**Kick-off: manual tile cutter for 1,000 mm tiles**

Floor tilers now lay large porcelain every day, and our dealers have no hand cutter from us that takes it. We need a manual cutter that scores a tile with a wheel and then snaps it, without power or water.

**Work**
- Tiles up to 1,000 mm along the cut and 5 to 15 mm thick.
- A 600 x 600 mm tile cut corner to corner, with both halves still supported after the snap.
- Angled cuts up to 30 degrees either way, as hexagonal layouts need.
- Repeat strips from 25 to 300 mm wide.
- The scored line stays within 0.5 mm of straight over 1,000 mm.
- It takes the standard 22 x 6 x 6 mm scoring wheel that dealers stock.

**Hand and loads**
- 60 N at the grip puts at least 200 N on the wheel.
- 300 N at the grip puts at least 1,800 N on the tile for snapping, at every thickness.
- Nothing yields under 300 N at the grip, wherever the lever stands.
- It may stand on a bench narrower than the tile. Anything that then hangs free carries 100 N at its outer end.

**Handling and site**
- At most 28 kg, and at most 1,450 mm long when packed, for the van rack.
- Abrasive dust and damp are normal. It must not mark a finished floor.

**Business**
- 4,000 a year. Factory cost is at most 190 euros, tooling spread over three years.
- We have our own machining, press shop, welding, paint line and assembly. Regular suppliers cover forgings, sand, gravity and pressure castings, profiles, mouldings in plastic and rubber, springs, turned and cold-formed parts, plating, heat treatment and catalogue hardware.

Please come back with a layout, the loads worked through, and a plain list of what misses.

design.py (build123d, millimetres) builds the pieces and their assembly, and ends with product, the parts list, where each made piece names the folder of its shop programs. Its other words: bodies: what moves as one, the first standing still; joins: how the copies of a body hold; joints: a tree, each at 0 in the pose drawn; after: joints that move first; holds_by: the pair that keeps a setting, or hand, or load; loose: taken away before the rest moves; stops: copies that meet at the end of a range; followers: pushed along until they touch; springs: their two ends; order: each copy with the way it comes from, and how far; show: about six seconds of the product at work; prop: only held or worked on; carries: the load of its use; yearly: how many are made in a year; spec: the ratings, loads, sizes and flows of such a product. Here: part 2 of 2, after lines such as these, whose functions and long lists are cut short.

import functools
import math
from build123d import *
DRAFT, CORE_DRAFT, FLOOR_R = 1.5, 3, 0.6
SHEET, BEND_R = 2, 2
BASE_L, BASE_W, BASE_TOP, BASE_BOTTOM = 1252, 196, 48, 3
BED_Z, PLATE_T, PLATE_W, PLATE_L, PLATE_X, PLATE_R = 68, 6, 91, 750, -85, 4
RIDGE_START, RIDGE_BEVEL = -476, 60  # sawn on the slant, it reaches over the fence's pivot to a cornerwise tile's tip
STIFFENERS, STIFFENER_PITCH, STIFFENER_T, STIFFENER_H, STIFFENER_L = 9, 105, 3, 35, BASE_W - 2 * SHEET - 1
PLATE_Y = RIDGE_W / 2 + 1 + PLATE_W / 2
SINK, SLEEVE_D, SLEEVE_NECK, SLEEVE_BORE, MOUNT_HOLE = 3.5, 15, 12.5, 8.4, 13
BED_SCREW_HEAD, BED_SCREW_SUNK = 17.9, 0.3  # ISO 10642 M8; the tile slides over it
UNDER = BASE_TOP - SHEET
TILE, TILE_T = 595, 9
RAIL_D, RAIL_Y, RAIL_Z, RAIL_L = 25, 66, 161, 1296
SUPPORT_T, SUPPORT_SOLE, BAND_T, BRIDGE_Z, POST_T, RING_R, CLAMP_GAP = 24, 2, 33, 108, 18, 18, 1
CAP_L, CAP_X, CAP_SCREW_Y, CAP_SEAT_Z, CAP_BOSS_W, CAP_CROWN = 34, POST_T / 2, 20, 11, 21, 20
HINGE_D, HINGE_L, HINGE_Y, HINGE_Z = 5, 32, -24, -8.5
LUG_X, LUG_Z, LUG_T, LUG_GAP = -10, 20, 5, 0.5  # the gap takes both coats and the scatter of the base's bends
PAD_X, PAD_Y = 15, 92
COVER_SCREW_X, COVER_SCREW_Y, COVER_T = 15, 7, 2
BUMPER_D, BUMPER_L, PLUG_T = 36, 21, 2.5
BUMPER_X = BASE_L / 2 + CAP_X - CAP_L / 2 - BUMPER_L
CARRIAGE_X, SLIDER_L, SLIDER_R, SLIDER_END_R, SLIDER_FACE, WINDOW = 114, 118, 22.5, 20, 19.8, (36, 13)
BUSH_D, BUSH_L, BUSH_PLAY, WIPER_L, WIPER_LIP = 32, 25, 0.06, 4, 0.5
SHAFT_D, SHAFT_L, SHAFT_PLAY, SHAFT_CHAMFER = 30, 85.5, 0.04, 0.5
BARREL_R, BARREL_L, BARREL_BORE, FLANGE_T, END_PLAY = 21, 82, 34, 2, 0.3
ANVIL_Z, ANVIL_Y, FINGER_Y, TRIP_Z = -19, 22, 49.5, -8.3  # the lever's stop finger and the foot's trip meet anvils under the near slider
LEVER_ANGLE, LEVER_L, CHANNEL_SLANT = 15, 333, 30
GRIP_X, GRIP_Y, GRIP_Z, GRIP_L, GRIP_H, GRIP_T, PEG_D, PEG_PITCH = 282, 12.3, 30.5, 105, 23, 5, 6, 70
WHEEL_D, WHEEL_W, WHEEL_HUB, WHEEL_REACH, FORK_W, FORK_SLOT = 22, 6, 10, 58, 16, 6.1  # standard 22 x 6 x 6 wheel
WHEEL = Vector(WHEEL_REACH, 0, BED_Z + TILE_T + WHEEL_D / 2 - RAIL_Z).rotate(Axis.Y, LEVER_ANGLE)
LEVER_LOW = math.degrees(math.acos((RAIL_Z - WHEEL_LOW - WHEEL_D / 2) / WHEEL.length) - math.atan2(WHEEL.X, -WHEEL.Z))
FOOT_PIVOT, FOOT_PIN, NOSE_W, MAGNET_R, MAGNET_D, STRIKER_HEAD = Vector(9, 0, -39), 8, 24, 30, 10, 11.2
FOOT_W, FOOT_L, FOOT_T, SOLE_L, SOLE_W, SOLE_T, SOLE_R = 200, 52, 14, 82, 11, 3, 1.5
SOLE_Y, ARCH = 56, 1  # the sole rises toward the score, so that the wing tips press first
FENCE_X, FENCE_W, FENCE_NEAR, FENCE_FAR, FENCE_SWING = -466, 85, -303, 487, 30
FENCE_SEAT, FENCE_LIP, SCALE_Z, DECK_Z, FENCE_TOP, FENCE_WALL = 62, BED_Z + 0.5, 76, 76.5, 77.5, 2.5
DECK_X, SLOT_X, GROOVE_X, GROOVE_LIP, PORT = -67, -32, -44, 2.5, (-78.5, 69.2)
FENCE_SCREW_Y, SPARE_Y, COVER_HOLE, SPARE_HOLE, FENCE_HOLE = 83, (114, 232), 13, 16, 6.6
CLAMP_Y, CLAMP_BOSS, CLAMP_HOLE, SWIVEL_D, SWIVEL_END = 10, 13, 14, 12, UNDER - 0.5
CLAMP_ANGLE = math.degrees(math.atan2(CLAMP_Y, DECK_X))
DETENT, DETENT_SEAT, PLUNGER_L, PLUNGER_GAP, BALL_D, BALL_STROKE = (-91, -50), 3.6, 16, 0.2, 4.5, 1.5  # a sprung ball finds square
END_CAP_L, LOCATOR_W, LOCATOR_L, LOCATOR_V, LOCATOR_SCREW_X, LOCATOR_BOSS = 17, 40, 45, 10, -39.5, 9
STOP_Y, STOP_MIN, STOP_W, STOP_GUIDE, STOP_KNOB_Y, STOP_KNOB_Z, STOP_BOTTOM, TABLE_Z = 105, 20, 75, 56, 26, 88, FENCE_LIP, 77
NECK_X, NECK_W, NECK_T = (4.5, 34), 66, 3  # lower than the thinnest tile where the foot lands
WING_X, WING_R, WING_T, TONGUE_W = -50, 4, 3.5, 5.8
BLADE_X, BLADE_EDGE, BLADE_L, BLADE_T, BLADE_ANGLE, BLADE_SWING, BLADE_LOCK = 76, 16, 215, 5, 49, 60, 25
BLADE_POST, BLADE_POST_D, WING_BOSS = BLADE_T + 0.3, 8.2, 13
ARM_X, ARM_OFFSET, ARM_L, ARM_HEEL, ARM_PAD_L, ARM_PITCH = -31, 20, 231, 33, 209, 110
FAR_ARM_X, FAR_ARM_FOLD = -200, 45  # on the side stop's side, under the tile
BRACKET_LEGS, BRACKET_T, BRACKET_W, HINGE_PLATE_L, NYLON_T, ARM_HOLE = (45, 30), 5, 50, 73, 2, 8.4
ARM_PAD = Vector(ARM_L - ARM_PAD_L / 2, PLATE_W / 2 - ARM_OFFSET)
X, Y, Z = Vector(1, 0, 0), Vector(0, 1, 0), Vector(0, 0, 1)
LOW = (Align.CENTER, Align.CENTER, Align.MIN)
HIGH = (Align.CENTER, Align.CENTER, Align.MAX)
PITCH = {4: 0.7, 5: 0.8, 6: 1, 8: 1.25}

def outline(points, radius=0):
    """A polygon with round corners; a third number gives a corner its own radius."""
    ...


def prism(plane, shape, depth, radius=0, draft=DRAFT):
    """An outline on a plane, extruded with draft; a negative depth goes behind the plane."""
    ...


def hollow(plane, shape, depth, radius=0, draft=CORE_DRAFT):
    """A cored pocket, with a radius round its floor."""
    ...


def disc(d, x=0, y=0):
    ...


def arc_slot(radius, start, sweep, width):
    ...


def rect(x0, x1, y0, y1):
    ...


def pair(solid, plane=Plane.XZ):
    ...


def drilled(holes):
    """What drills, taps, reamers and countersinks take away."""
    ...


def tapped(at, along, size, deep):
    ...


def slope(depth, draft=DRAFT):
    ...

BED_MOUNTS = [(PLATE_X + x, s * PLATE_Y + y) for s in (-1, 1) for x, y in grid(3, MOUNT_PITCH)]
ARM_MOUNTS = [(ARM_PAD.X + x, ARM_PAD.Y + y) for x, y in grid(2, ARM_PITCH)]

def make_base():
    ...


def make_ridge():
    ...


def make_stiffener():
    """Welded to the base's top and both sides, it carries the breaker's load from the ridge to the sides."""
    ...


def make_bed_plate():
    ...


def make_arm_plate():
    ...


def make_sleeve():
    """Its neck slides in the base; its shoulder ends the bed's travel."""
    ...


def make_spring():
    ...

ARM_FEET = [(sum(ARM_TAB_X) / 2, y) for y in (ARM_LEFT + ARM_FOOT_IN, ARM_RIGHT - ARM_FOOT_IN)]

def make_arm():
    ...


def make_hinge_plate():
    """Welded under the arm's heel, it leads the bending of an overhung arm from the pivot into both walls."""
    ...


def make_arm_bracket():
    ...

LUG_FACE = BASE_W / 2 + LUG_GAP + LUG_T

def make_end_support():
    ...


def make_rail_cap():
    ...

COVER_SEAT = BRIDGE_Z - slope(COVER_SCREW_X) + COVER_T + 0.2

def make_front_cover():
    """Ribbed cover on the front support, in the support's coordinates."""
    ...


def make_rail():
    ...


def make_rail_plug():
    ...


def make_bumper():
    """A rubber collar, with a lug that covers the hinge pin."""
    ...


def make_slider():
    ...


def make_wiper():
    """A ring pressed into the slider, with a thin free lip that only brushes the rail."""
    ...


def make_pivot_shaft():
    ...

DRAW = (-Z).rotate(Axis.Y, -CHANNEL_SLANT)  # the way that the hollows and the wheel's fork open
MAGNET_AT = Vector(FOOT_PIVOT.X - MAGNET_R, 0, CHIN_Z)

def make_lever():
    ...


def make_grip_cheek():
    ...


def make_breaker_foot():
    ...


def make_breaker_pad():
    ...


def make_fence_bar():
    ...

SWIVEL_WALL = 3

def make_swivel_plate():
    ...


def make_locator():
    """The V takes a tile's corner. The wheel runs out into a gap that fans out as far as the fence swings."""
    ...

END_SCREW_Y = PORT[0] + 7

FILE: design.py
def make_far_end_cap():
    """It carries the section of the bar on past the mitre, and is screwed into its port."""
    top, joint = FENCE_TOP + 1, Plane.XZ
    with BuildPart() as square:
        add(prism(joint, [(0, FENCE_LIP), (0, DECK_Z), (-21, DECK_Z), (-22, top), (-28, top), (-29, 75), (-35, 75), (-36, top), (-41, top),
                          (-42, 74.5), (-46, 74.5), (-47, top), (-54, top), (-55, 77), (-78, 77), (-79, top), (-85.5, top),
                          (-85.5, FENCE_SEAT - 0.5), (-46, FENCE_SEAT - 0.5), (-45, FENCE_LIP)], -END_CAP_L, draft=1))
        for pocket in (rect(-71.5, -53, 63.7, 74.8), [(-2, 70.3), (-2, 74.5), (-26.5, 74.5), (-27.5, 72.7), (-47.8, 72.7), (-47.8, 75.5),
                                                    (-50.1, 75.5), (-50.1, 63.7), (-47.8, 63.7), (-47.8, 70.3)]):
            add(prism(joint, pocket, 3 - END_CAP_L, draft=1), mode=Mode.SUBTRACT)
        add(prism(joint.offset(-END_CAP_L), rect(PORT[0] - 5.2, PORT[0] + 5.2, 63.5, 75.5), END_CAP_L - 2.5, 2, 1), mode=Mode.SUBTRACT)
        add(prism(joint, disc(7.4, *PORT), -12, draft=1))
        add(prism(joint, rect(-52.5, -50.3, FENCE_SEAT + FENCE_WALL + 0.2, DECK_Z - FENCE_WALL - 0.2), 5, draft=1))  # key
    with BuildPart() as cap:
        add(square.part.transform_geometry(Matrix([[1, 0, 0, 0], [1, 1, 0, 0], [0, 0, 1, 0]])))
        seat = Plane.XZ.offset(-END_SCREW_Y)
        add(prism(seat, disc(7.6, *PORT), -12, draft=0), mode=Mode.SUBTRACT)
        add(prism(seat, disc(3.9, *PORT), 12, draft=0.6), mode=Mode.SUBTRACT)
    return cap.part


def make_near_end_cap():
    return make_far_end_cap().mirror(Plane.XZ)


def slide_step():
    """Room for the fence bar under the slide."""
    return prism(Plane.XY.offset(STOP_BOTTOM), rect(-120, 0.7, -60, 140), FENCE_TOP - STOP_BOTTOM, draft=3)


PIVOT, LOCK = (BLADE_X, BLADE_EDGE), (BLADE_X, BLADE_EDGE + BLADE_LOCK)
STOP_LEDGE = LOCATOR_BOSS / 2 - slope(FENCE_TOP - FENCE_LIP, 1) - STOP_MIN
SLIDE_HOLES = [tapped((*PIVOT, TABLE_Z + BLADE_POST), -Z, 4, 15.5), tapped((*LOCK, TABLE_Z), -Z, 6, 11)]


@functools.cache
def slide_casting():
    """Its origin is on the fence's edge, in line with the blade's edge at 0 degrees."""
    sole, saddle, (riser, table) = Plane.XY.offset(STOP_BOTTOM), Plane.XY.offset(FENCE_TOP), NECK_X
    with BuildPart() as slide:
        add(prism(sole, rect(-47, riser, 0, 44), STOP_KNOB_Z - STOP_BOTTOM, 2, 2))
        add(prism(sole, rect(-10, riser, 20, NECK_W), FENCE_TOP + WING_T - STOP_BOTTOM, 2, 2))
        add(prism(sole, [(-10, 0), (table + 20, 0), (table + 20, 45), (table, NECK_W, 15), (-10, NECK_W)], NECK_T, draft=2))
        add(prism(sole, [(table, 0, 2), (BLADE_X + 8, 0, 6), (BLADE_X + 19, 14, 10), (BLADE_X + 19, 50, 14), (table, 50, 10)], TABLE_Z - STOP_BOTTOM, draft=2))
        add(slide_step(), mode=Mode.SUBTRACT)
        add(prism(saddle, [(WING_X, STOP_LEDGE, 2), (-36, STOP_LEDGE, 2), (-36, 10), (0, 10), (0, STOP_W), (-26, STOP_W), (-26, STOP_GUIDE), (WING_X, STOP_GUIDE)], WING_T, WING_R, 5))
        for ends in ((STOP_LEDGE + 1, 2.5), (41.5, STOP_GUIDE - 2)):  # guide tongues
            add(prism(saddle, rect(GROOVE_X - TONGUE_W / 2, GROOVE_X + TONGUE_W / 2, *ends), -3, 1, 1))
        with BuildSketch(mode=Mode.PRIVATE) as pockets:
            add(outline([(table + 3.5, 3.5), (BLADE_X + 6, 3.5), (BLADE_X + 15.5, BLADE_EDGE), (BLADE_X + 14.5, LOCK[1]), (BLADE_X - 5, LOCK[1]), (BLADE_X - 10, 46.5), (table + 8, 46.5), (table + 3.5, 42)]))
            with Locations(PIVOT):
                Circle(5, mode=Mode.SUBTRACT)
                Rectangle(100, 3, mode=Mode.SUBTRACT)
            with Locations(LOCK):
                Circle(7, mode=Mode.SUBTRACT)
                Rectangle(3, 100, mode=Mode.SUBTRACT)
            fillet(pockets.vertices(), 1.3)
        add([hollow(sole, face, TABLE_Z - STOP_BOTTOM - 3) for face in pockets.faces()], mode=Mode.SUBTRACT)
        boss = rect(SLOT_X - 7, -26, STOP_KNOB_Y - 7, STOP_KNOB_Y + 7)
        for pocket in (rect(-23, -3, 3.5, 40.5), [(-43.5, 3.5), (-26, 3.5), boss[1], boss[0], boss[3], boss[2], (-26, 40.5), (-43.5, 40.5)]):
            add(hollow(saddle, pocket, STOP_KNOB_Z - FENCE_TOP - 3, 1.5), mode=Mode.SUBTRACT)
        add(prism(Plane.XY.offset(TABLE_Z), disc(BLADE_POST_D, *PIVOT), BLADE_POST, draft=1))
        add([prism(sole, lead, 7, draft=2) for lead in (disc(3, *PIVOT), disc(4.5, *LOCK))], mode=Mode.SUBTRACT)
        add(prism(Plane.XY.offset(STOP_KNOB_Z), disc(7.4, SLOT_X, STOP_KNOB_Y), FENCE_TOP - STOP_KNOB_Z, draft=2), mode=Mode.SUBTRACT)
    return slide.part


def make_stop_slide():
    with BuildPart() as slide:
        add(slide_casting())
        add(drilled(SLIDE_HOLES), mode=Mode.SUBTRACT)
    return slide.part


BLADE_ROOT = 42


def blade_step():
    """Room for the slide's table under the blade's head."""
    return prism(Plane.XY.offset(STOP_BOTTOM), rect(-100, BLADE_ROOT, -100, 100), TABLE_Z - STOP_BOTTOM, draft=3)


def make_stop_blade():
    sole, under = Plane.XY.offset(STOP_BOTTOM), Plane.XY.offset(TABLE_Z)
    with BuildPart() as blade:
        add(prism(sole, [(BLADE_ROOT - 2, -BLADE_EDGE), (BLADE_L, -BLADE_EDGE, 2), (BLADE_L, 17, 26), (BLADE_ROOT - 2, 17)], TABLE_Z + BLADE_T - STOP_BOTTOM, draft=1))
        add(blade_step(), mode=Mode.SUBTRACT)
        add(prism(Plane.YZ, [(5, TABLE_Z + BLADE_T), (20, TABLE_Z - 1), (20, 90), (5, 90)], BLADE_L, draft=0), mode=Mode.SUBTRACT)
        add(prism(sole, [(BLADE_ROOT + 3, -13), (BLADE_L - 3, -13), (BLADE_L - 3, 14, 23), (BLADE_ROOT + 3, 14)], 7.5, 1, 1), mode=Mode.SUBTRACT)
        add(prism(sole, rect(BLADE_ROOT + 3.5, BLADE_L - 5, -12.5, 5), 10.5, 1, 1), mode=Mode.SUBTRACT)
        add(prism(under, [(-27, -15.8, 2), (BLADE_ROOT + 2, -15.8), (BLADE_ROOT + 2, 16, 4), (22, 34, 25), (-34, 34, 33)], BLADE_T, draft=1))
        top = Plane.XY.offset(TABLE_Z + BLADE_T)
        with BuildSketch(top):
            Circle(BLADE_POST_D / 2 + 0.15)
            add(arc_slot(BLADE_LOCK, 90 - BLADE_SWING + 0.6, BLADE_SWING - 1.2, 6.6))
        extrude(amount=-BLADE_T, taper=1, mode=Mode.SUBTRACT)
        add(prism(top, disc(WING_BOSS + 0.8, 0, BLADE_LOCK), -1.5, draft=20), mode=Mode.SUBTRACT)  # the wing screw's boss locks in this seat at 0 degrees
        add(prism(top, [(-17, 10), (-11, 3.5), (-12.5, 2), (-7, 1.5), (-7.5, 7), (-9, 5.5), (-15, 12)], -0.6, draft=10), mode=Mode.SUBTRACT)  # pointer
    return blade.part


# ---------------------------------------------------------------- bought parts

def ring(outside, bore, high):
    with BuildPart() as part:
        Cylinder(outside / 2, high, align=LOW)
        Hole(bore / 2)
    return part.part


def turned(profile, socket=0, floor=0):
    """A round part from its (r, z) profile, with a hexagon socket down to z = floor."""
    with BuildPart() as part:
        with BuildSketch(Plane.XZ):
            add(outline(profile))
        revolve(axis=Axis.Z)
        if socket:
            with BuildSketch(Plane.XY.offset(floor)):
                RegularPolygon(socket / 2, 6, major_radius=False)
            extrude(amount=10, mode=Mode.SUBTRACT)
    return part.part


def screw(d, length, head, high, crown, socket=0):
    return turned([(0, -length), (d / 2, -length), (d / 2, 0), (head / 2, 0), (head / 2, high, crown), (0, high)], socket, 0.45 * high)


def countersunk(d, length, head, socket):
    return turned([(0, -length), (d / 2, -length), (d / 2, (d - head) / 2), (head / 2, 0), (0, 0)], socket, -0.44 * d)


def nut(d, flats, high, flange=0):
    with BuildPart() as part:
        with BuildSketch():
            RegularPolygon(flats / 2, 6, major_radius=False)
        extrude(amount=high)
        if flange:
            Cylinder(flange / 2, 1.5, align=LOW)
        Hole(d / 2)
    return part.part


def make_thumb_nut():
    with BuildPart() as part:
        with BuildSketch(Plane.XY.offset(1)):
            Circle(12)
            with PolarLocations(12, 36):
                Rectangle(0.6, 0.6, rotation=45, mode=Mode.SUBTRACT)
        extrude(amount=5)
        Cylinder(6, 1, align=LOW)
        Hole(3)
    return part.part


def winged(length=0):
    """An M6 wing nut (DIN 315), or with a length a wing screw (DIN 316)."""
    with BuildPart() as part:
        Cone(WING_BOSS / 2, 5.5, 8, align=LOW)
        add(pair(prism(Plane.XZ.offset(-1.3), [(4, 2), (16.5, 8, 5), (16.5, 17, 4.5), (8, 17, 3.5), (4, 7)], 2.6, draft=0), Plane.YZ))
        if length:
            Cylinder(3, length, align=HIGH)
        else:
            Hole(3)
    return part.part


def make_plunger_body():
    r = BALL_D / 2
    lip = 0.12 * r
    with BuildPart() as body:
        Cylinder(4, PLUNGER_L, align=HIGH)
        chamfer(body.edges().filter_by(GeomType.CIRCLE), 0.64)
        Cylinder(math.sqrt(r ** 2 - (r - BALL_STROKE - lip) ** 2) + 0.02, lip, align=HIGH, mode=Mode.SUBTRACT)
        with Locations((0, 0, -lip)):
            Cylinder(r + 0.05, 0.6 * PLUNGER_L, align=HIGH, mode=Mode.SUBTRACT)
        with Locations((0, 0, -PLUNGER_L)):
            Box(16, 1.2, 1.5, align=LOW, mode=Mode.SUBTRACT)
    return body.part


def make_plunger_ball():
    with BuildPart() as ball:
        with Locations((0, 0, BALL_STROKE - BALL_D / 2)):
            Sphere(BALL_D / 2)
    return ball.part


def make_clamp_bolt():
    with BuildPart() as bolt:
        add(turned([(0, -40), (3, -40), (3, 0), (8, 0), (8, 0.7), (4, 3.5, 6), (0, 3.5)]))
        Box(6, 6, 4, align=HIGH)
    return bolt.part


def make_stop_bolt():
    with BuildPart() as bolt:
        with BuildSketch():
            RegularPolygon(5, 6, major_radius=False)
        extrude(amount=4)
        Cylinder(3, 20, align=HIGH)
    return bolt.part


def make_hole_plug(hole, head, deep):
    r = hole / 2 - 0.05
    barb = [(r - 0.5, -deep), (r + 0.4, -3.8), (r, -FENCE_WALL)]
    return turned([(0, 0), (r - 1.1, 0), (r - 1.1, -deep), *barb, (r, 0), (head / 2, 0), (head / 2, 1.5, 0.5), (0, 1.5)])


def make_wheel():
    """Carbide, ground to an edge of 120 degrees."""
    r, half = WHEEL_D / 2, WHEEL_W / 2 - 0.5
    return turned([(WHEEL_HUB / 2 + 0.03, -half), (r - half * math.tan(math.radians(30)), -half), (r, 0),
                   (r - half * math.tan(math.radians(30)), half), (WHEEL_HUB / 2 + 0.03, half)])


def make_barrel_bush():
    r = SHAFT_D / 2
    return turned([(r, FLANGE_T - 16), (BARREL_BORE / 2, FLANGE_T - 16), (BARREL_BORE / 2, 0), (BARREL_R, 0), (BARREL_R, FLANGE_T), (r, FLANGE_T)])


def make_rubber_foot():
    return turned([(0, 0), (8, 0), (9, SUPPORT_SOLE + 0.5), (4.3, SUPPORT_SOLE + 0.5), (4.3, 8), (3.7, 9), (0, 9)])


def make_tile():
    with BuildPart() as tile:
        Box(TILE, TILE, TILE_T, rotation=(0, 0, 45), align=LOW)
    return tile.part


# ---------------------------------------------------------------- places

def facing(at, way):
    return Plane(at, z_dir=way).location


SIDES = (-1, 1)
ENDS = [Pos(s * BASE_L / 2, 0, 0) * Rot(0, 0, 90 - 90 * s) for s in SIDES]
POSTS = [end * Pos(CAP_X, s * RAIL_Y, RAIL_Z) * Rot(0, 0, 90 - 90 * s) for end in ENDS for s in SIDES]
BRACKETS = [Pos(ARM_X, -BASE_W / 2), Pos(FAR_ARM_X, BASE_W / 2) * Rot(0, 0, 180)]
ARMS = [at * Pos(0, -ARM_OFFSET) * Rot(0, 0, -90 - fold) for at, fold in zip(BRACKETS, (0, FAR_ARM_FOLD))]
MOUNTS = [Pos(*p) for p in BED_MOUNTS] + [arm * Pos(*p) for arm in ARMS for p in ARM_MOUNTS]
FEET = [end * Pos(PAD_X, s * PAD_Y) for end in ENDS for s in SIDES] + [arm * Pos(*p) for arm in ARMS for p in ARM_FEET]
CARRIAGE = Pos(CARRIAGE_X, 0, RAIL_Z)
SLIDERS = [CARRIAGE * Pos(0, s * RAIL_Y, 0) * Rot(0, 0, 90 + 90 * s) for s in SIDES]
LEVER = CARRIAGE * Rot(0, -LEVER_ANGLE, 0)
SOLE_REACH, SOLE_DROP = math.hypot(FOOT_L + SOLE_T, SOLE_W / 2), (LEVER * Pos(FOOT_PIVOT)).position.Z - BED_Z - TILE_T
FOOT_ANGLE = LEVER_ANGLE + math.degrees(math.atan2(SOLE_W / 2, FOOT_L + SOLE_T) + math.acos(SOLE_DROP / SOLE_REACH))  # it lies on the tile
FOOT = LEVER * Pos(FOOT_PIVOT) * Rot(0, FOOT_ANGLE, 0)
FENCE = Pos(FENCE_X, 0, 0)
STOP = FENCE * Pos(0, STOP_Y, 0)

BLADE = STOP * Pos(*PIVOT) * Rot(0, 0, BLADE_ANGLE)
TILE_X = FENCE_X - LOCATOR_V + TILE / math.sqrt(2)
BRACKET_Z = UNDER - STIFFENER_T - NYLON_T
BALL_SUNK = (DETENT_SEAT - (math.sqrt(2) - 1) * BALL_D) / 2  # in its 90 degree countersink

if __name__ == "__main__":
    support, cap, bumper, slider, cheek = make_end_support(), make_rail_cap(), make_bumper(), make_slider(), make_grip_cheek()
    bed_plate, sleeve, spring, rail, plug, wiper = make_bed_plate(), make_sleeve(), make_spring(), make_rail(), make_rail_plug(), make_wiper()
    bed_screw, bed_nut, lock_nut = countersunk(8, 35, BED_SCREW_HEAD, 5), nut(8, 13, 9.4, 17.9), nut(6, 10, 7)
    button, cap_screw, pan, washer = screw(6, 16, 10.5, 3.3, 3, 4), screw(6, 25, 10, 6, 0.5, 5), screw(4, 8, 8, 3.1, 1.7), ring(18, 6.4, 1.6)
    assembly = Compound(children=[
        Location() * make_base(),  # Base-1
        Pos(RIDGE_START, 0, (BASE_TOP + BED_Z) / 2) * make_ridge(),  # Ridge-1
        *[at * Pos(-STIFFENER_T / 2, 0, UNDER) * Plane.YZ.location * make_stiffener() for at in GridLocations(STIFFENER_PITCH, 0, STIFFENERS, 1)],  # Stiffener
        *[Pos(PLATE_X, s * PLATE_Y, BED_Z - PLATE_T) * Rot(0, 0, 90 + 90 * s) * bed_plate for s in SIDES],  # Bed plate
        *[at * Pos(0, 0, BASE_TOP) * spring for at in MOUNTS],  # Spring
        *[at * Pos(0, 0, UNDER) * sleeve for at in MOUNTS],  # Sleeve
        *[at * Pos(0, 0, BED_Z - BED_SCREW_SUNK) * bed_screw for at in MOUNTS],  # Bed screw
        *[at * facing(Z * UNDER, -Z) * bed_nut for at in MOUNTS],  # Bed nut
        *[at * Pos(0, 0, BRACKET_Z) * make_arm_bracket() for at in BRACKETS],  # Arm bracket
        *[at * make_arm() for at in ARMS],  # Arm
        *[at * Pos(0, 0, UNDER - STIFFENER_T) * make_hinge_plate() for at in ARMS],  # Hinge plate
        *[at * Pos(ARM_PAD.X, ARM_PAD.Y, BED_Z - PLATE_T) * make_arm_plate() for at in ARMS],  # Arm plate
        *[at * Pos(0, 0, z) * ring(24, 8.4, NYLON_T) for z in (BRACKET_Z, BASE_TOP) for at in ARMS],  # Friction washer
        *[at * Pos(0, 0, BASE_TOP + NYLON_T) * screw(8, 30, 14, 4.4, 4, 5) for at in ARMS],  # Arm bolt
        *[at * facing(Z * (BRACKET_Z - BRACKET_T), -Z) * nut(8, 13, 9.2) for at in ARMS],  # Arm nut
        *[end * support for end in ENDS],  # End support
        *[end * facing((LUG_X, s * (LUG_FACE - 0.05), LUG_Z), s * Y) * button for end in ENDS for s in SIDES],  # Support screw
        *[end * facing((LUG_X, s * (BASE_W / 2 - SHEET), LUG_Z), -s * Y) * lock_nut for end in ENDS for s in SIDES],  # Support nut
        *[at * make_rubber_foot() for at in FEET],  # Rubber foot
        ENDS[0] * make_front_cover(),  # Front cover-1
        *[ENDS[0] * Pos(COVER_SCREW_X, s * COVER_SCREW_Y, COVER_SEAT - 0.05) * pan for s in SIDES],  # Cover screw
        *[facing((0, s * RAIL_Y, RAIL_Z), X) * rail for s in SIDES],  # Rail
        *[facing((e * RAIL_L / 2, s * RAIL_Y, RAIL_Z), e * X) * plug for e in SIDES for s in SIDES],  # Rail plug
        *[Plane((e * (BUMPER_X + BUMPER_L), s * RAIL_Y, RAIL_Z), (0, s * HINGE_Y, HINGE_Z), -e * X) * bumper for e in SIDES for s in SIDES],  # Bumper
        *[post * cap for post in POSTS],  # Rail cap
        *[post * facing((-HINGE_L / 2, HINGE_Y, HINGE_Z), X) * Solid.make_cylinder(HINGE_D / 2, HINGE_L) for post in POSTS],  # Hinge pin
        *[post * Pos(0, CAP_SCREW_Y, CAP_SEAT_Z) * cap_screw for post in POSTS],  # Clamp screw
        *[post * Pos(0, 0, RAIL_D / 2 + 8) * turned([(0, -8), (2.4, -8), (3, -7.4), (3, 0), (0, 0)], 3, -3.1) for post in POSTS],  # Set screw
        *[at * slider for at in SLIDERS],  # Slider
        *[at * facing(X * e * (SLIDER_L / 2 - WIPER_L), -e * X) * ring(BUSH_D, RAIL_D + BUSH_PLAY, BUSH_L) for at in SLIDERS for e in SIDES],  # Rail bush
        *[at * facing(X * e * (SLIDER_L / 2 - WIPER_L), e * X) * wiper for at in SLIDERS for e in SIDES],  # Wiper
        CARRIAGE * Rot(90, 0, 0) * make_pivot_shaft(),  # Pivot shaft-1
        LEVER * make_lever(),  # Lever-1
        *[LEVER * facing(Y * s * BARREL_L / 2, s * Y) * make_barrel_bush() for s in SIDES],  # Barrel bush
        *[LEVER * Pos(GRIP_X, s * GRIP_Y, GRIP_Z) * Rot(-90 * s, 0, 0) * cheek for s in SIDES],  # Grip cheek
        LEVER * facing(WHEEL, Y) * make_wheel(),  # Scoring wheel-1
        LEVER * facing(WHEEL - Y * FORK_SLOT / 2, Y) * ring(WHEEL_HUB, 6.05, WHEEL_W),  # Wheel hub-1
        LEVER * facing(WHEEL - Y * FORK_W / 2, -Y) * cap_screw,  # Wheel screw-1
        LEVER * facing(WHEEL + Y * FORK_W / 2, Y) * lock_nut,  # Wheel nut-1
        LEVER * facing(FOOT_PIVOT - Y * 25, Y) * Solid.make_cylinder(FOOT_PIN / 2, 50),  # Foot pin-1
        LEVER * Pos(MAGNET_AT) * Solid.make_cylinder(MAGNET_D / 2, 3),  # Parking magnet-1
        FOOT * make_breaker_foot(),  # Breaker foot-1
        *[FOOT * Pos(0, s * SOLE_Y, slope(FOOT_T / 2) + slope(FOOT_W / 2 - SOLE_Y, ARCH) - FOOT_L) * Rot(-s * ARCH, 180 + DRAFT, 0) * make_breaker_pad() for s in SIDES],  # Breaker pad
        FOOT * facing((-FOOT_T / 2, 0, -MAGNET_R), -X) * countersunk(5, 10, STRIKER_HEAD, 3),  # Striker screw-1
        FENCE * make_swivel_plate(),  # Swivel plate-1
        FENCE * facing(Z * SWIVEL_END, -Z) * washer,  # Swivel washer-1
        FENCE * facing(Z * (SWIVEL_END - 1.6), -Z) * screw(6, 10, 10.5, 3.3, 3, 4),  # Swivel screw-1
        FENCE * Pos(DECK_X, CLAMP_Y, UNDER) * Rot(0, 0, CLAMP_ANGLE) * Rot(180, 0, 0) * make_clamp_bolt(),  # Fence clamp bolt-1
        FENCE * Pos(DECK_X, CLAMP_Y, DECK_Z + 0.3) * washer,  # Swivel washer-2
        FENCE * Pos(DECK_X, CLAMP_Y, DECK_Z + 1.9) * winged(),  # Fence clamp nut-1
        FENCE * facing((*DETENT, BASE_TOP + PLUNGER_GAP), -Z) * make_plunger_body(),  # Detent plunger-1
        FENCE * facing((*DETENT, BASE_TOP + BALL_STROKE - BALL_SUNK), -Z) * make_plunger_ball(),  # Detent ball-1
        FENCE * make_fence_bar(),  # Fence bar-1
        *[FENCE * Pos(DECK_X, s * FENCE_SCREW_Y, FENCE_SEAT + FENCE_WALL) * screw(6, 12, 10.5, 3.3, 3, 4) for s in SIDES],  # Fence screw
        *[FENCE * Pos(DECK_X, s * FENCE_SCREW_Y, DECK_Z) * make_hole_plug(COVER_HOLE, 16.5, 9.5) for s in SIDES],  # Screw cover
        *[FENCE * Pos(DECK_X, y, DECK_Z) * make_hole_plug(SPARE_HOLE, 20, 9) for y in SPARE_Y],  # Hole cover
        FENCE * make_locator(),  # Locator-1
        FENCE * facing((LOCATOR_SCREW_X, 0, FENCE_SEAT - SWIVEL_WALL), -Z) * screw(3.5, 13, 6.6, 2.9, 1.5),  # Locator screw-1
        FENCE * Pos(0, FENCE_NEAR) * make_near_end_cap(),  # Near end cap-1
        FENCE * Pos(0, FENCE_FAR) * make_far_end_cap(),  # Far end cap-1
        *[FENCE * facing((PORT[0], y + s * END_SCREW_Y, PORT[1]), s * Y) * screw(3.5, 16, 6.6, 2.9, 1.5) for s, y in zip(SIDES, (FENCE_NEAR, FENCE_FAR))],  # End cap screw
        STOP * make_stop_slide(),  # Stop slide-1
        STOP * Pos(SLOT_X, STOP_KNOB_Y, FENCE_TOP - GROOVE_LIP) * Rot(180, 0, 90) * make_stop_bolt(),  # Stop bolt-1
        STOP * Pos(SLOT_X, STOP_KNOB_Y, STOP_KNOB_Z) * make_thumb_nut(),  # Stop clamp nut-1
        BLADE * make_stop_blade(),  # Stop blade-1
        BLADE * Pos(0, 0, TABLE_Z + BLADE_POST) * ring(12, 4.3, 1),  # Blade washer-1
        BLADE * Pos(0, 0, TABLE_Z + BLADE_POST + 1) * pan,  # Blade screw-1
        STOP * Pos(*LOCK, TABLE_Z + BLADE_T) * winged(12),  # Blade clamp screw-1
        Pos(TILE_X, 0, BED_Z) * make_tile(),  # Tile-1
    ])

ORANGE, BLACK = "#f9561c", "#2b2b2d"
CAST, NYLON, STEEL = "aluminium A380", "PA6-GF30", "mild steel S235"
MADE = {
    **dict.fromkeys(("Base", "Ridge", "Stiffener", "Arm", "Hinge plate", "Arm bracket"), (STEEL, f"{ORANGE} paint")),
    "Bed plate": ("aluminium 5052-H32", "#b4b4b6 paint"), "Arm plate": ("aluminium 5052-H32", "#b4b4b6 paint"),
    "Sleeve": ("cold-heading steel C10C", "zinc steel"), "Spring": ("stainless steel 304", "stainless steel"),
    "End support": (CAST, f"{BLACK} paint"), "Rail cap": (CAST, f"{BLACK} paint"), "Front cover": ("ABS", f"{BLACK} plastic"),
    "Rail": ("hardened shaft steel", "chrome"), "Rail plug": ("TPE", f"{BLACK} plastic"), "Bumper": ("rubber EPDM", "black rubber"),
    "Slider": (CAST, f"{ORANGE} paint"), "Wiper": ("TPU", f"{ORANGE} plastic"), "Pivot shaft": ("stainless steel 304", "stainless steel"),
    "Lever": (CAST, f"{BLACK} paint"), "Grip cheek": ("TPE", f"{ORANGE} plastic"),
    "Breaker foot": (CAST, f"{BLACK} paint"), "Breaker pad": ("rubber NBR", "black rubber"),
    "Swivel plate": (CAST, f"{BLACK} paint"), "Fence bar": ("aluminium 6063-T6", f"{BLACK} anodised"), "Locator": ("ABS", f"{ORANGE} plastic"),
    "Near end cap": ("ABS", f"{ORANGE} plastic"), "Far end cap": ("ABS", f"{ORANGE} plastic"),
    "Stop slide": (CAST, f"{BLACK} paint"), "Stop blade": (NYLON, f"{BLACK} plastic")}
STANDARD = {  # the plunger and the swivel, striker and set screws go in with thread lock
    "Arm bolt": "ISO7380 M8x30", "Arm nut": "ISO7040 M8", "Support screw": "ISO7380 M6x16", "Support nut": "ISO7040 M6",
    "Cover screw": "ISO7045 M4x8", "Hinge pin": "ISO2338 5x32", "Clamp screw": "ISO4762 M6x25", "Wheel screw": "ISO4762 M6x25", "Wheel nut": "ISO7040 M6",
    "Foot pin": "ISO2338 8x50", "Parking magnet": "MAGNET 10x3", "Striker screw": "ISO10642 M5x10", "Swivel screw": "ISO7380 M6x10",
    "Fence screw": "ISO7380 M6x12", "Locator screw": "TAPPING 3.5x13", "End cap screw": "TAPPING 3.5x16", "Blade screw": "ISO7045 M4x8",
    "Stop bolt": "ISO4017 M6x20"}


def unit(name, material, finish, grams, thread=None):
    threads = [{"male": thread[0], "d": thread[1], "pitch": PITCH[thread[1]], "from": [0, 0, thread[2]], "to": [0, 0, thread[3]]}] if thread else []
    return {"bought": name, "material": material, "finish": finish, "grams": grams, "threads": threads}


def copies(name, *span):
    return [f"{name}-{i}" for i in range(span[0] if len(span) > 1 else 1, span[-1] + 1)]


def mounts(first, last):
    return [c for name in ("Sleeve", "Bed screw", "Bed nut") for c in copies(name, first, last)]


def put(what, way, travel):
    return {"put": [what] if isinstance(what, str) else what, "from": way, "travel": travel}


def along(place, way):
    return (place * Pos(way)).position - place.position


def point(place, *at):
    return (place * Pos(*at)).position


def bed_steps(first, last, plates):
    return [put(copies("Spring", first, last), Z, 20), put(copies("Sleeve", first, last), Z, 25), put(plates, Z, 20),
            put(copies("Bed screw", first, last), Z, 40), put(copies("Bed nut", first, last), -Z, 50)]


def lever_at(drop):
    """The lever's joint angle that brings the foot's pin so far under the rails."""
    return math.degrees(math.acos(drop / FOOT_PIVOT.length) - math.atan2(FOOT_PIVOT.X, -FOOT_PIVOT.Z)) - LEVER_ANGLE


def plumb(lever):
    """The foot's joint angle when it hangs free."""
    return FOOT_ANGLE - LEVER_ANGLE - lever


LEVER_DOWN, LEVER_UP = LEVER_LOW - LEVER_ANGLE, lever_at(TRIP_Z - ANVIL_Z - slope(RAIL_Y - FINGER_Y + FOOT_T / 2))
LEVER_TRIP, FOOT_PARKED, FOOT_BACK = 38, FOOT_ANGLE - 90, FOOT_ANGLE - 5
STROKE = [-BUMPER_X + SLIDER_L / 2 - CARRIAGE_X, BUMPER_X - SLIDER_L / 2 - CARRIAGE_X]
STOP_RUN = [STOP_MIN - STOP_Y, FENCE_FAR + WING_X + WING_R * (2 - math.sqrt(2)) - STOP_GUIDE - STOP_Y]
BREAK_ANGLE = lever_at(RAIL_Z - BED_Z - TILE_T - FOOT_L - SOLE_T)
BALL_RUN = [PLUNGER_GAP + BALL_SUNK - BALL_STROKE, PLUNGER_GAP + BALL_SUNK]
BEDS = (("near bed", "frame", "Base-1", 1, 6), ("far bed", "frame", "Base-1", 7, 12), ("arm bed", "arm", "Arm-1", 13, 16), ("far arm bed", "far arm", "Arm-2", 17, 20))
FOLDS = (("arm", 1, [0, 90]), ("far arm", 2, [-FAR_ARM_FOLD, 90 - FAR_ARM_FOLD]))

product = {
    "name": "Manual twin-rail tile cutter, 1000 mm",
    "yearly": 4000,
    "pieces": {
        **{name: {"folder": name.lower().replace(" ", "_"), "material": material, "finish": finish} for name, (material, finish) in MADE.items()},
        **{name: {"bought": size, **({"finish": "zinc steel"} if size.startswith(("ISO4762", "ISO7380")) else {})} for name, size in STANDARD.items()},
        "Bed screw": {"bought": "ISO10642 M8x35", "finish": "blackened steel"},
        "Set screw": {"bought": "ISO4026 M6x8", "finish": "blackened steel"},
        "Bed nut": unit("flange lock nut M8, zinc plated, DIN 6927", "steel, class 8", "zinc steel", 9, (False, 8, 0, 9.4)),
        "Friction washer": unit("plastic washer M8, 8.4 x 24 x 2, wide, nylon", "pa66", "white plastic", 0.9),
        "Rubber foot": unit("push-in rubber foot 18 x 2.5, for an 8 mm hole", "rubber", "black rubber", 1.3),
        "Rail bush": unit("sintered bronze bush 25 x 32 x 25", "sintered bronze SINT-A50, oil-soaked", "bronze", 52),
        "Barrel bush": unit("flanged composite bush 30 x 34 x 16, flange 42", "mild steel strip with sintered bronze and PTFE lining", "blackened steel", 31),
        "Scoring wheel": unit("carbide scoring wheel with bearing 22 x 6 x 6", "tungsten carbide", "steel", 14),
        "Wheel hub": unit("carbide scoring wheel with bearing 22 x 6 x 6", "bearing steel 100Cr6", "steel", 2),
        "Swivel washer": unit("large or penny washer ISO7093 M6, 18 x 1.6, zinc steel", "mild steel", "zinc steel", 3),
        "Blade washer": unit("large or penny washer ISO7093 M4, 12 x 1, zinc steel", "mild steel", "zinc steel", 1),
        "Fence clamp bolt": unit("carriage bolt M6 x 40, DIN 603, class 4.6, zinc plated", "zinc steel", "zinc steel", 10.4, (True, 6, -40, -22)),
        "Fence clamp nut": unit("wing nut M6, German form, span 33, steel", "mild steel", "blackened steel", 8.9, (False, 6, 0, 8)),
        "Detent plunger": unit("ball plunger M8 x 16, slot, steel, 15 to 30 N", "mild steel", "blackened steel", 4.8, (True, 8, -PLUNGER_L, 0)),
        "Detent ball": unit("ball plunger M8 x 16, slot, steel, 15 to 30 N", "hardened steel", "hardened steel", 0.4),
        "Stop clamp nut": unit("knurled thumb nut M6, low form, 24 x 6", "steel", "blackened steel", 17, (False, 6, 0, 6)),
        "Blade clamp screw": unit("wing screw M6 x 12, DIN 316", "malleable iron and steel 4.6", "blackened steel", 13.5, (True, 6, -12, 0)),
        "Screw cover": unit("hole plug 13 mm, flat head 16.5, panel 0.8 to 3.2", "pa66", f"{BLACK} plastic", 0.7),
        "Hole cover": unit("hole plug 16 mm, flat head 20, panel 0.8 to 3.2", "pa66", f"{BLACK} plastic", 1),
        "Tile": {**unit("porcelain tile 595 x 595 x 9", "porcelain", "#dcdadc ceramic", 7300), "prop": True}},
    "bodies": {
        "frame": ["Base-1"],
        "near bed": ["Bed plate-1", *mounts(1, 6)], "far bed": ["Bed plate-2", *mounts(7, 12)],
        "arm": ["Arm-1", "Hinge plate-1", *copies("Rubber foot", 5, 6), *copies("Spring", 13, 16)], "arm bed": ["Arm plate-1", *mounts(13, 16)],
        "far arm": ["Arm-2", "Hinge plate-2", *copies("Rubber foot", 7, 8), *copies("Spring", 17, 20)], "far arm bed": ["Arm plate-2", *mounts(17, 20)],
        "carriage": [*copies("Slider", 2), *copies("Rail bush", 4), *copies("Wiper", 4), "Pivot shaft-1"],
        "lever": ["Lever-1", *copies("Barrel bush", 2), *copies("Grip cheek", 2), "Wheel hub-1", "Wheel screw-1", "Wheel nut-1", "Foot pin-1", "Parking magnet-1"],
        "wheel": ["Scoring wheel-1"],
        "foot": ["Breaker foot-1", *copies("Breaker pad", 2), "Striker screw-1"],
        "fence": ["Swivel plate-1", *copies("Swivel washer", 2), "Swivel screw-1", "Detent plunger-1", "Fence clamp bolt-1", "Fence clamp nut-1", "Fence bar-1", *copies("Fence screw", 2),
                  *copies("Screw cover", 2), *copies("Hole cover", 2), "Locator-1", "Locator screw-1", "Near end cap-1", "Far end cap-1", *copies("End cap screw", 2)],
        "detent": ["Detent ball-1"],
        "side stop": ["Stop slide-1", "Stop bolt-1", "Stop clamp nut-1", "Blade washer-1", "Blade screw-1", "Blade clamp screw-1"],
        "blade": ["Stop blade-1"],
        "tile": ["Tile-1"]},

    "joins": [
        *[[c, "Base-1", "weld"] for c in ("Ridge-1", *copies("Stiffener", STIFFENERS), *copies("Arm bracket", 2))],  # MIG stitches; straightened before coating
        *[[f"Hinge plate-{k}", f"Arm-{k}", "weld"] for k in (1, 2)],
        *[[f"Rubber foot-{i + 4}", f"Arm-{(i + 1) // 2}", "press"] for i in range(1, 5)],
        *[[f"{name}-{i}", f"End support-{(i + 1) // 2}", "press"] for name in ("Rubber foot", "Hinge pin") for i in range(1, 5)],
        *[[f"{name}-{i}", f"Rail-{2 - i % 2}", "press"] for name in ("Bumper", "Rail plug") for i in range(1, 5)],
        *[[f"{name}-{i}", f"Slider-{(i + 1) // 2}", "press"] for name in ("Rail bush", "Wiper") for i in range(1, 5)],
        *[[c, "Lever-1", "press"] for c in (*copies("Barrel bush", 2), "Foot pin-1")],
        *[[c, "Lever-1", "snap"] for c in copies("Grip cheek", 2)],
        ["Parking magnet-1", "Lever-1", "glue"],
        *[[c, "Breaker foot-1", "glue"] for c in copies("Breaker pad", 2)],
        *[[c, "Fence bar-1", "snap"] for c in (*copies("Screw cover", 2), *copies("Hole cover", 2))]],
    "joints": [
        {"name": "tile", "type": "slide", "on": "frame", "moves": "tile", "at": [TILE_X, 0, BED_Z], "axis": (X - Y).normalized(), "range": [0, 900], "loose": True},
        {"name": "carriage", "type": "slide", "on": "frame", "moves": "carriage", "at": CARRIAGE.position, "axis": X, "range": STROKE,
         "after": {"foot": FOOT_PARKED, "lever": LEVER_DOWN}},
        {"name": "lever", "type": "hinge", "on": "carriage", "moves": "lever", "at": CARRIAGE.position, "axis": -Y, "range": [LEVER_DOWN, LEVER_UP],
         "after": {"foot": plumb(LEVER_UP)}, "holds_by": "hand"},  # from LEVER_TRIP on, the anvil prises a parked foot off its magnet
        {"name": "wheel", "type": "hinge", "on": "lever", "moves": "wheel", "at": point(LEVER, WHEEL), "axis": -Y},
        {"name": "foot", "type": "hinge", "on": "lever", "moves": "foot", "at": FOOT.position, "axis": -Y, "range": [FOOT_PARKED, FOOT_BACK],
         "after": {"lever": 30}, "holds_by": "hand"},  # it hangs by its weight; flipped up for scoring, it stays on the magnet
        *[{"name": bed, "type": "slide", "on": on, "moves": bed, "at": point(MOUNTS[k - 1], 0, 0, BASE_TOP), "axis": Z, "range": [-SINK, 0]} for bed, on, _, k, _ in BEDS],
        *[{"name": arm, "type": "hinge", "on": "frame", "moves": arm, "at": point(ARMS[k - 1], 0, 0, UNDER), "axis": -Z, "range": swing,
           "holds_by": [f"Friction washer-{k}", f"Hinge plate-{k}"]} for arm, k, swing in FOLDS],
        {"name": "fence", "type": "hinge", "on": "frame", "moves": "fence", "at": [FENCE_X, 0, BASE_TOP], "axis": Z, "range": [-FENCE_SWING, FENCE_SWING],
         "holds_by": ["Fence clamp bolt-1", "Base-1"]},  # squared on its two screws with the ball in its seat; the end support leaves no room to swing further
        {"name": "detent", "type": "slide", "on": "fence", "moves": "detent", "at": point(FENCE, *DETENT, BASE_TOP), "axis": Z, "range": BALL_RUN},
        {"name": "side stop", "type": "slide", "on": "fence", "moves": "side stop", "at": point(STOP, GROOVE_X, 0, FENCE_TOP), "axis": Y, "range": STOP_RUN,
         "holds_by": ["Stop bolt-1", "Fence bar-1"]},
        {"name": "blade", "type": "hinge", "on": "side stop", "moves": "blade", "at": point(BLADE, 0, 0, TABLE_Z), "axis": Z,
         "range": [-BLADE_ANGLE, BLADE_SWING - BLADE_ANGLE], "holds_by": ["Blade clamp screw-1", "Stop blade-1"]}],
    "stops": [{"joint": joint, "at": at, "between": [a, b]} for joint, at, a, b in (
        ("carriage", STROKE[0], "Slider-1", "Bumper-1"), ("carriage", STROKE[1], "Slider-1", "Bumper-3"),
        ("lever", LEVER_DOWN, "Lever-1", "Slider-1"), ("lever", LEVER_UP, "Breaker foot-1", "Slider-1"),
        ("foot", FOOT_PARKED, "Striker screw-1", "Parking magnet-1"), ("foot", FOOT_BACK, "Breaker foot-1", "Lever-1"),
        *[stop for bed, _, sheet, k, _ in BEDS for stop in ((bed, -SINK, f"Sleeve-{k}", sheet), (bed, 0, f"Bed nut-{k}", sheet))],
        *[(arm, end, f"Arm-{k}", "Base-1") for arm, k, swing in FOLDS for end in swing],
        ("fence", -FENCE_SWING, "Fence clamp bolt-1", "Base-1"), ("fence", FENCE_SWING, "Fence clamp bolt-1", "Base-1"),
        ("side stop", STOP_RUN[0], "Stop slide-1", "Locator-1"), ("side stop", STOP_RUN[1], "Stop slide-1", "Far end cap-1"),
        ("blade", -BLADE_ANGLE, "Stop blade-1", "Blade clamp screw-1"), ("blade", BLADE_SWING - BLADE_ANGLE, "Stop blade-1", "Blade clamp screw-1"))],
    "followers": [{"joint": "detent", "between": ["Detent ball-1", "Base-1"], "toward": -1}],
    "springs": [{"copy": f"Spring-{i + 1}", "from": [on, point(MOUNTS[i], 0, 0, BASE_TOP)], "to": [bed, point(MOUNTS[i], 0, 0, BED_Z - PLATE_T)]}
                for bed, on, _, first, last in BEDS for i in range(first - 1, last)],
    "order": [
        {"put": ["Base-1"]}, put("Ridge-1", Z, 30), put(copies("Stiffener", 4), -X, 550), put(copies("Stiffener", 5, STIFFENERS), X, 640),
        put("Arm bracket-1", -Y, 30), put("Arm bracket-2", Y, 30),
        *bed_steps(1, 12, copies("Bed plate", 2)),
        *[{"group": arm, "steps": [{"put": [f"Arm-{k}"]}, put(f"Hinge plate-{k}", -Z, 50), *bed_steps(9 + 4 * k, 12 + 4 * k, [f"Arm plate-{k}"]),
                                   put(copies("Rubber foot", 3 + 2 * k, 4 + 2 * k), -Z, 15)]} for arm, k, _ in FOLDS],
        put(copies("Friction washer", 2), Z, 10), put("@arm", Z, 70), put("@far arm", Z, 70), put(copies("Friction washer", 3, 4), Z, 25),
        put(copies("Arm bolt", 2), Z, 40), put(copies("Arm nut", 2), -Z, 50),
        put("End support-1", -X, 40), put("End support-2", X, 40), put(copies("Rubber foot", 4), -Z, 15),
        put(["Support screw-2", "Support screw-3"], -Y, 25), put(["Support screw-1", "Support screw-4"], Y, 25),
        put(["Support nut-2", "Support nut-3"], Y, 15), put(["Support nut-1", "Support nut-4"], -Y, 15),
        put("Front cover-1", -X, 25), put(copies("Cover screw", 2), Z, 15),
        {"group": "side stop", "steps": [
            {"put": ["Stop slide-1"]}, put("Stop blade-1", Z, 20), put("Blade washer-1", Z, 10), put("Blade screw-1", Z, 20),
            put("Blade clamp screw-1", Z, 20)]},
        {"group": "fence", "steps": [
            {"put": ["Swivel plate-1"]}, put("Fence bar-1", Z, 25), put(copies("Fence screw", 2), Z, 35), put([*copies("Screw cover", 2), *copies("Hole cover", 2)], Z, 10),
            put("Locator-1", Z, 25), put("Locator screw-1", -Z, 30), put("Stop bolt-1", Y, 380), put("@side stop", Z, 25), put("Stop clamp nut-1", Z, 15),
            put("Near end cap-1", -Y, 20), put("Far end cap-1", Y, 20), put("End cap screw-1", -Y, 35), put("End cap screw-2", Y, 35)]},
        {"put": ["@fence"], "path": [[0, 0, 2.7], [-24, 0, 0], [0, 0, 40]]}, put("Swivel washer-1", -Z, 50), put("Swivel screw-1", -Z, 50),
        put("Fence clamp bolt-1", -Z, 80), put("Swivel washer-2", Z, 15), put("Fence clamp nut-1", Z, 15), put(["Detent plunger-1", "Detent ball-1"], Z, 20),
        {"group": "foot", "steps": [{"put": ["Breaker foot-1"]}, put(copies("Breaker pad", 2), along(FOOT, -Z), 10), put("Striker screw-1", along(FOOT, -X), 15)]},
        {"group": "wheel", "steps": [{"put": ["Wheel hub-1", "Scoring wheel-1"]}]},
        *[{"group": f"slider {k}", "steps": [{"put": [f"Slider-{k}"]}, *[
            put(f"{name}-{2 * k - 1 + j}", along(at, X * e), 40) for name in ("Rail bush", "Wiper") for j, e in enumerate(SIDES)]]} for k, at in enumerate(SLIDERS, 1)],
        {"group": "carriage", "steps": [
            {"put": ["Lever-1"]}, put("Barrel bush-1", -Y, 25), put("Barrel bush-2", Y, 25), put("Grip cheek-1", -Y, 10), put("Grip cheek-2", Y, 10),
            put("Parking magnet-1", along(LEVER, -Z), 10), put("@wheel", along(LEVER, DRAW), 30), put("Wheel screw-1", -Y, 30), put("Wheel nut-1", Y, 15),
            put("@foot", along(FOOT, -Z), 40), put("Foot pin-1", -Y, 60), put("Pivot shaft-1", -Y, 95), put("@slider 1", -Y, 30), put("@slider 2", Y, 30),
            put(copies("Rail", 2), -X, 900), put(copies("Bumper", 2), -X, 70), put(copies("Bumper", 3, 4), X, 70),
            put(copies("Rail plug", 2), -X, 15), put(copies("Rail plug", 3, 4), X, 15)]},
        put("@carriage", Z, 120), put(copies("Rail cap", 4), Z, 35),
        put(copies("Hinge pin", 2), -X, 45), put(copies("Hinge pin", 3, 4), X, 45), put(copies("Clamp screw", 4), Z, 35), put(copies("Set screw", 4), Z, 10),
        put("Tile-1", (X - Y).normalized(), 900)],
    "show": [
        {"move": {"foot": FOOT_PARKED}, "seconds": 0.4},
        {"move": {"lever": 12, "carriage": 204}, "seconds": 0.7},
        {"move": {"lever": 0}, "seconds": 0.3},
        {"move": {"carriage": STROKE[0], "wheel": math.degrees((204 - STROKE[0]) / (WHEEL_D / 2))}, "seconds": 2.2},
        {"move": {"lever": LEVER_TRIP, "carriage": -490}, "seconds": 0.8},
        {"move": {"lever": LEVER_UP, "foot": plumb(LEVER_UP)}, "seconds": 0.4},
        {"move": {"lever": BREAK_ANGLE, "foot": plumb(BREAK_ANGLE)}, "seconds": 0.6},
        {"move": {"near bed": -SINK, "far bed": -SINK}, "seconds": 0.3},
        {"move": {"near bed": 0, "far bed": 0, "lever": 30, "foot": plumb(30)}, "seconds": 0.5}],
    "carries": [{"on": ["Ridge-1"], "newtons": 1800}],
    "spec": {"size": [1320, 870, None], "loads": [{"joint": "lever", "newtons": 300}]}}
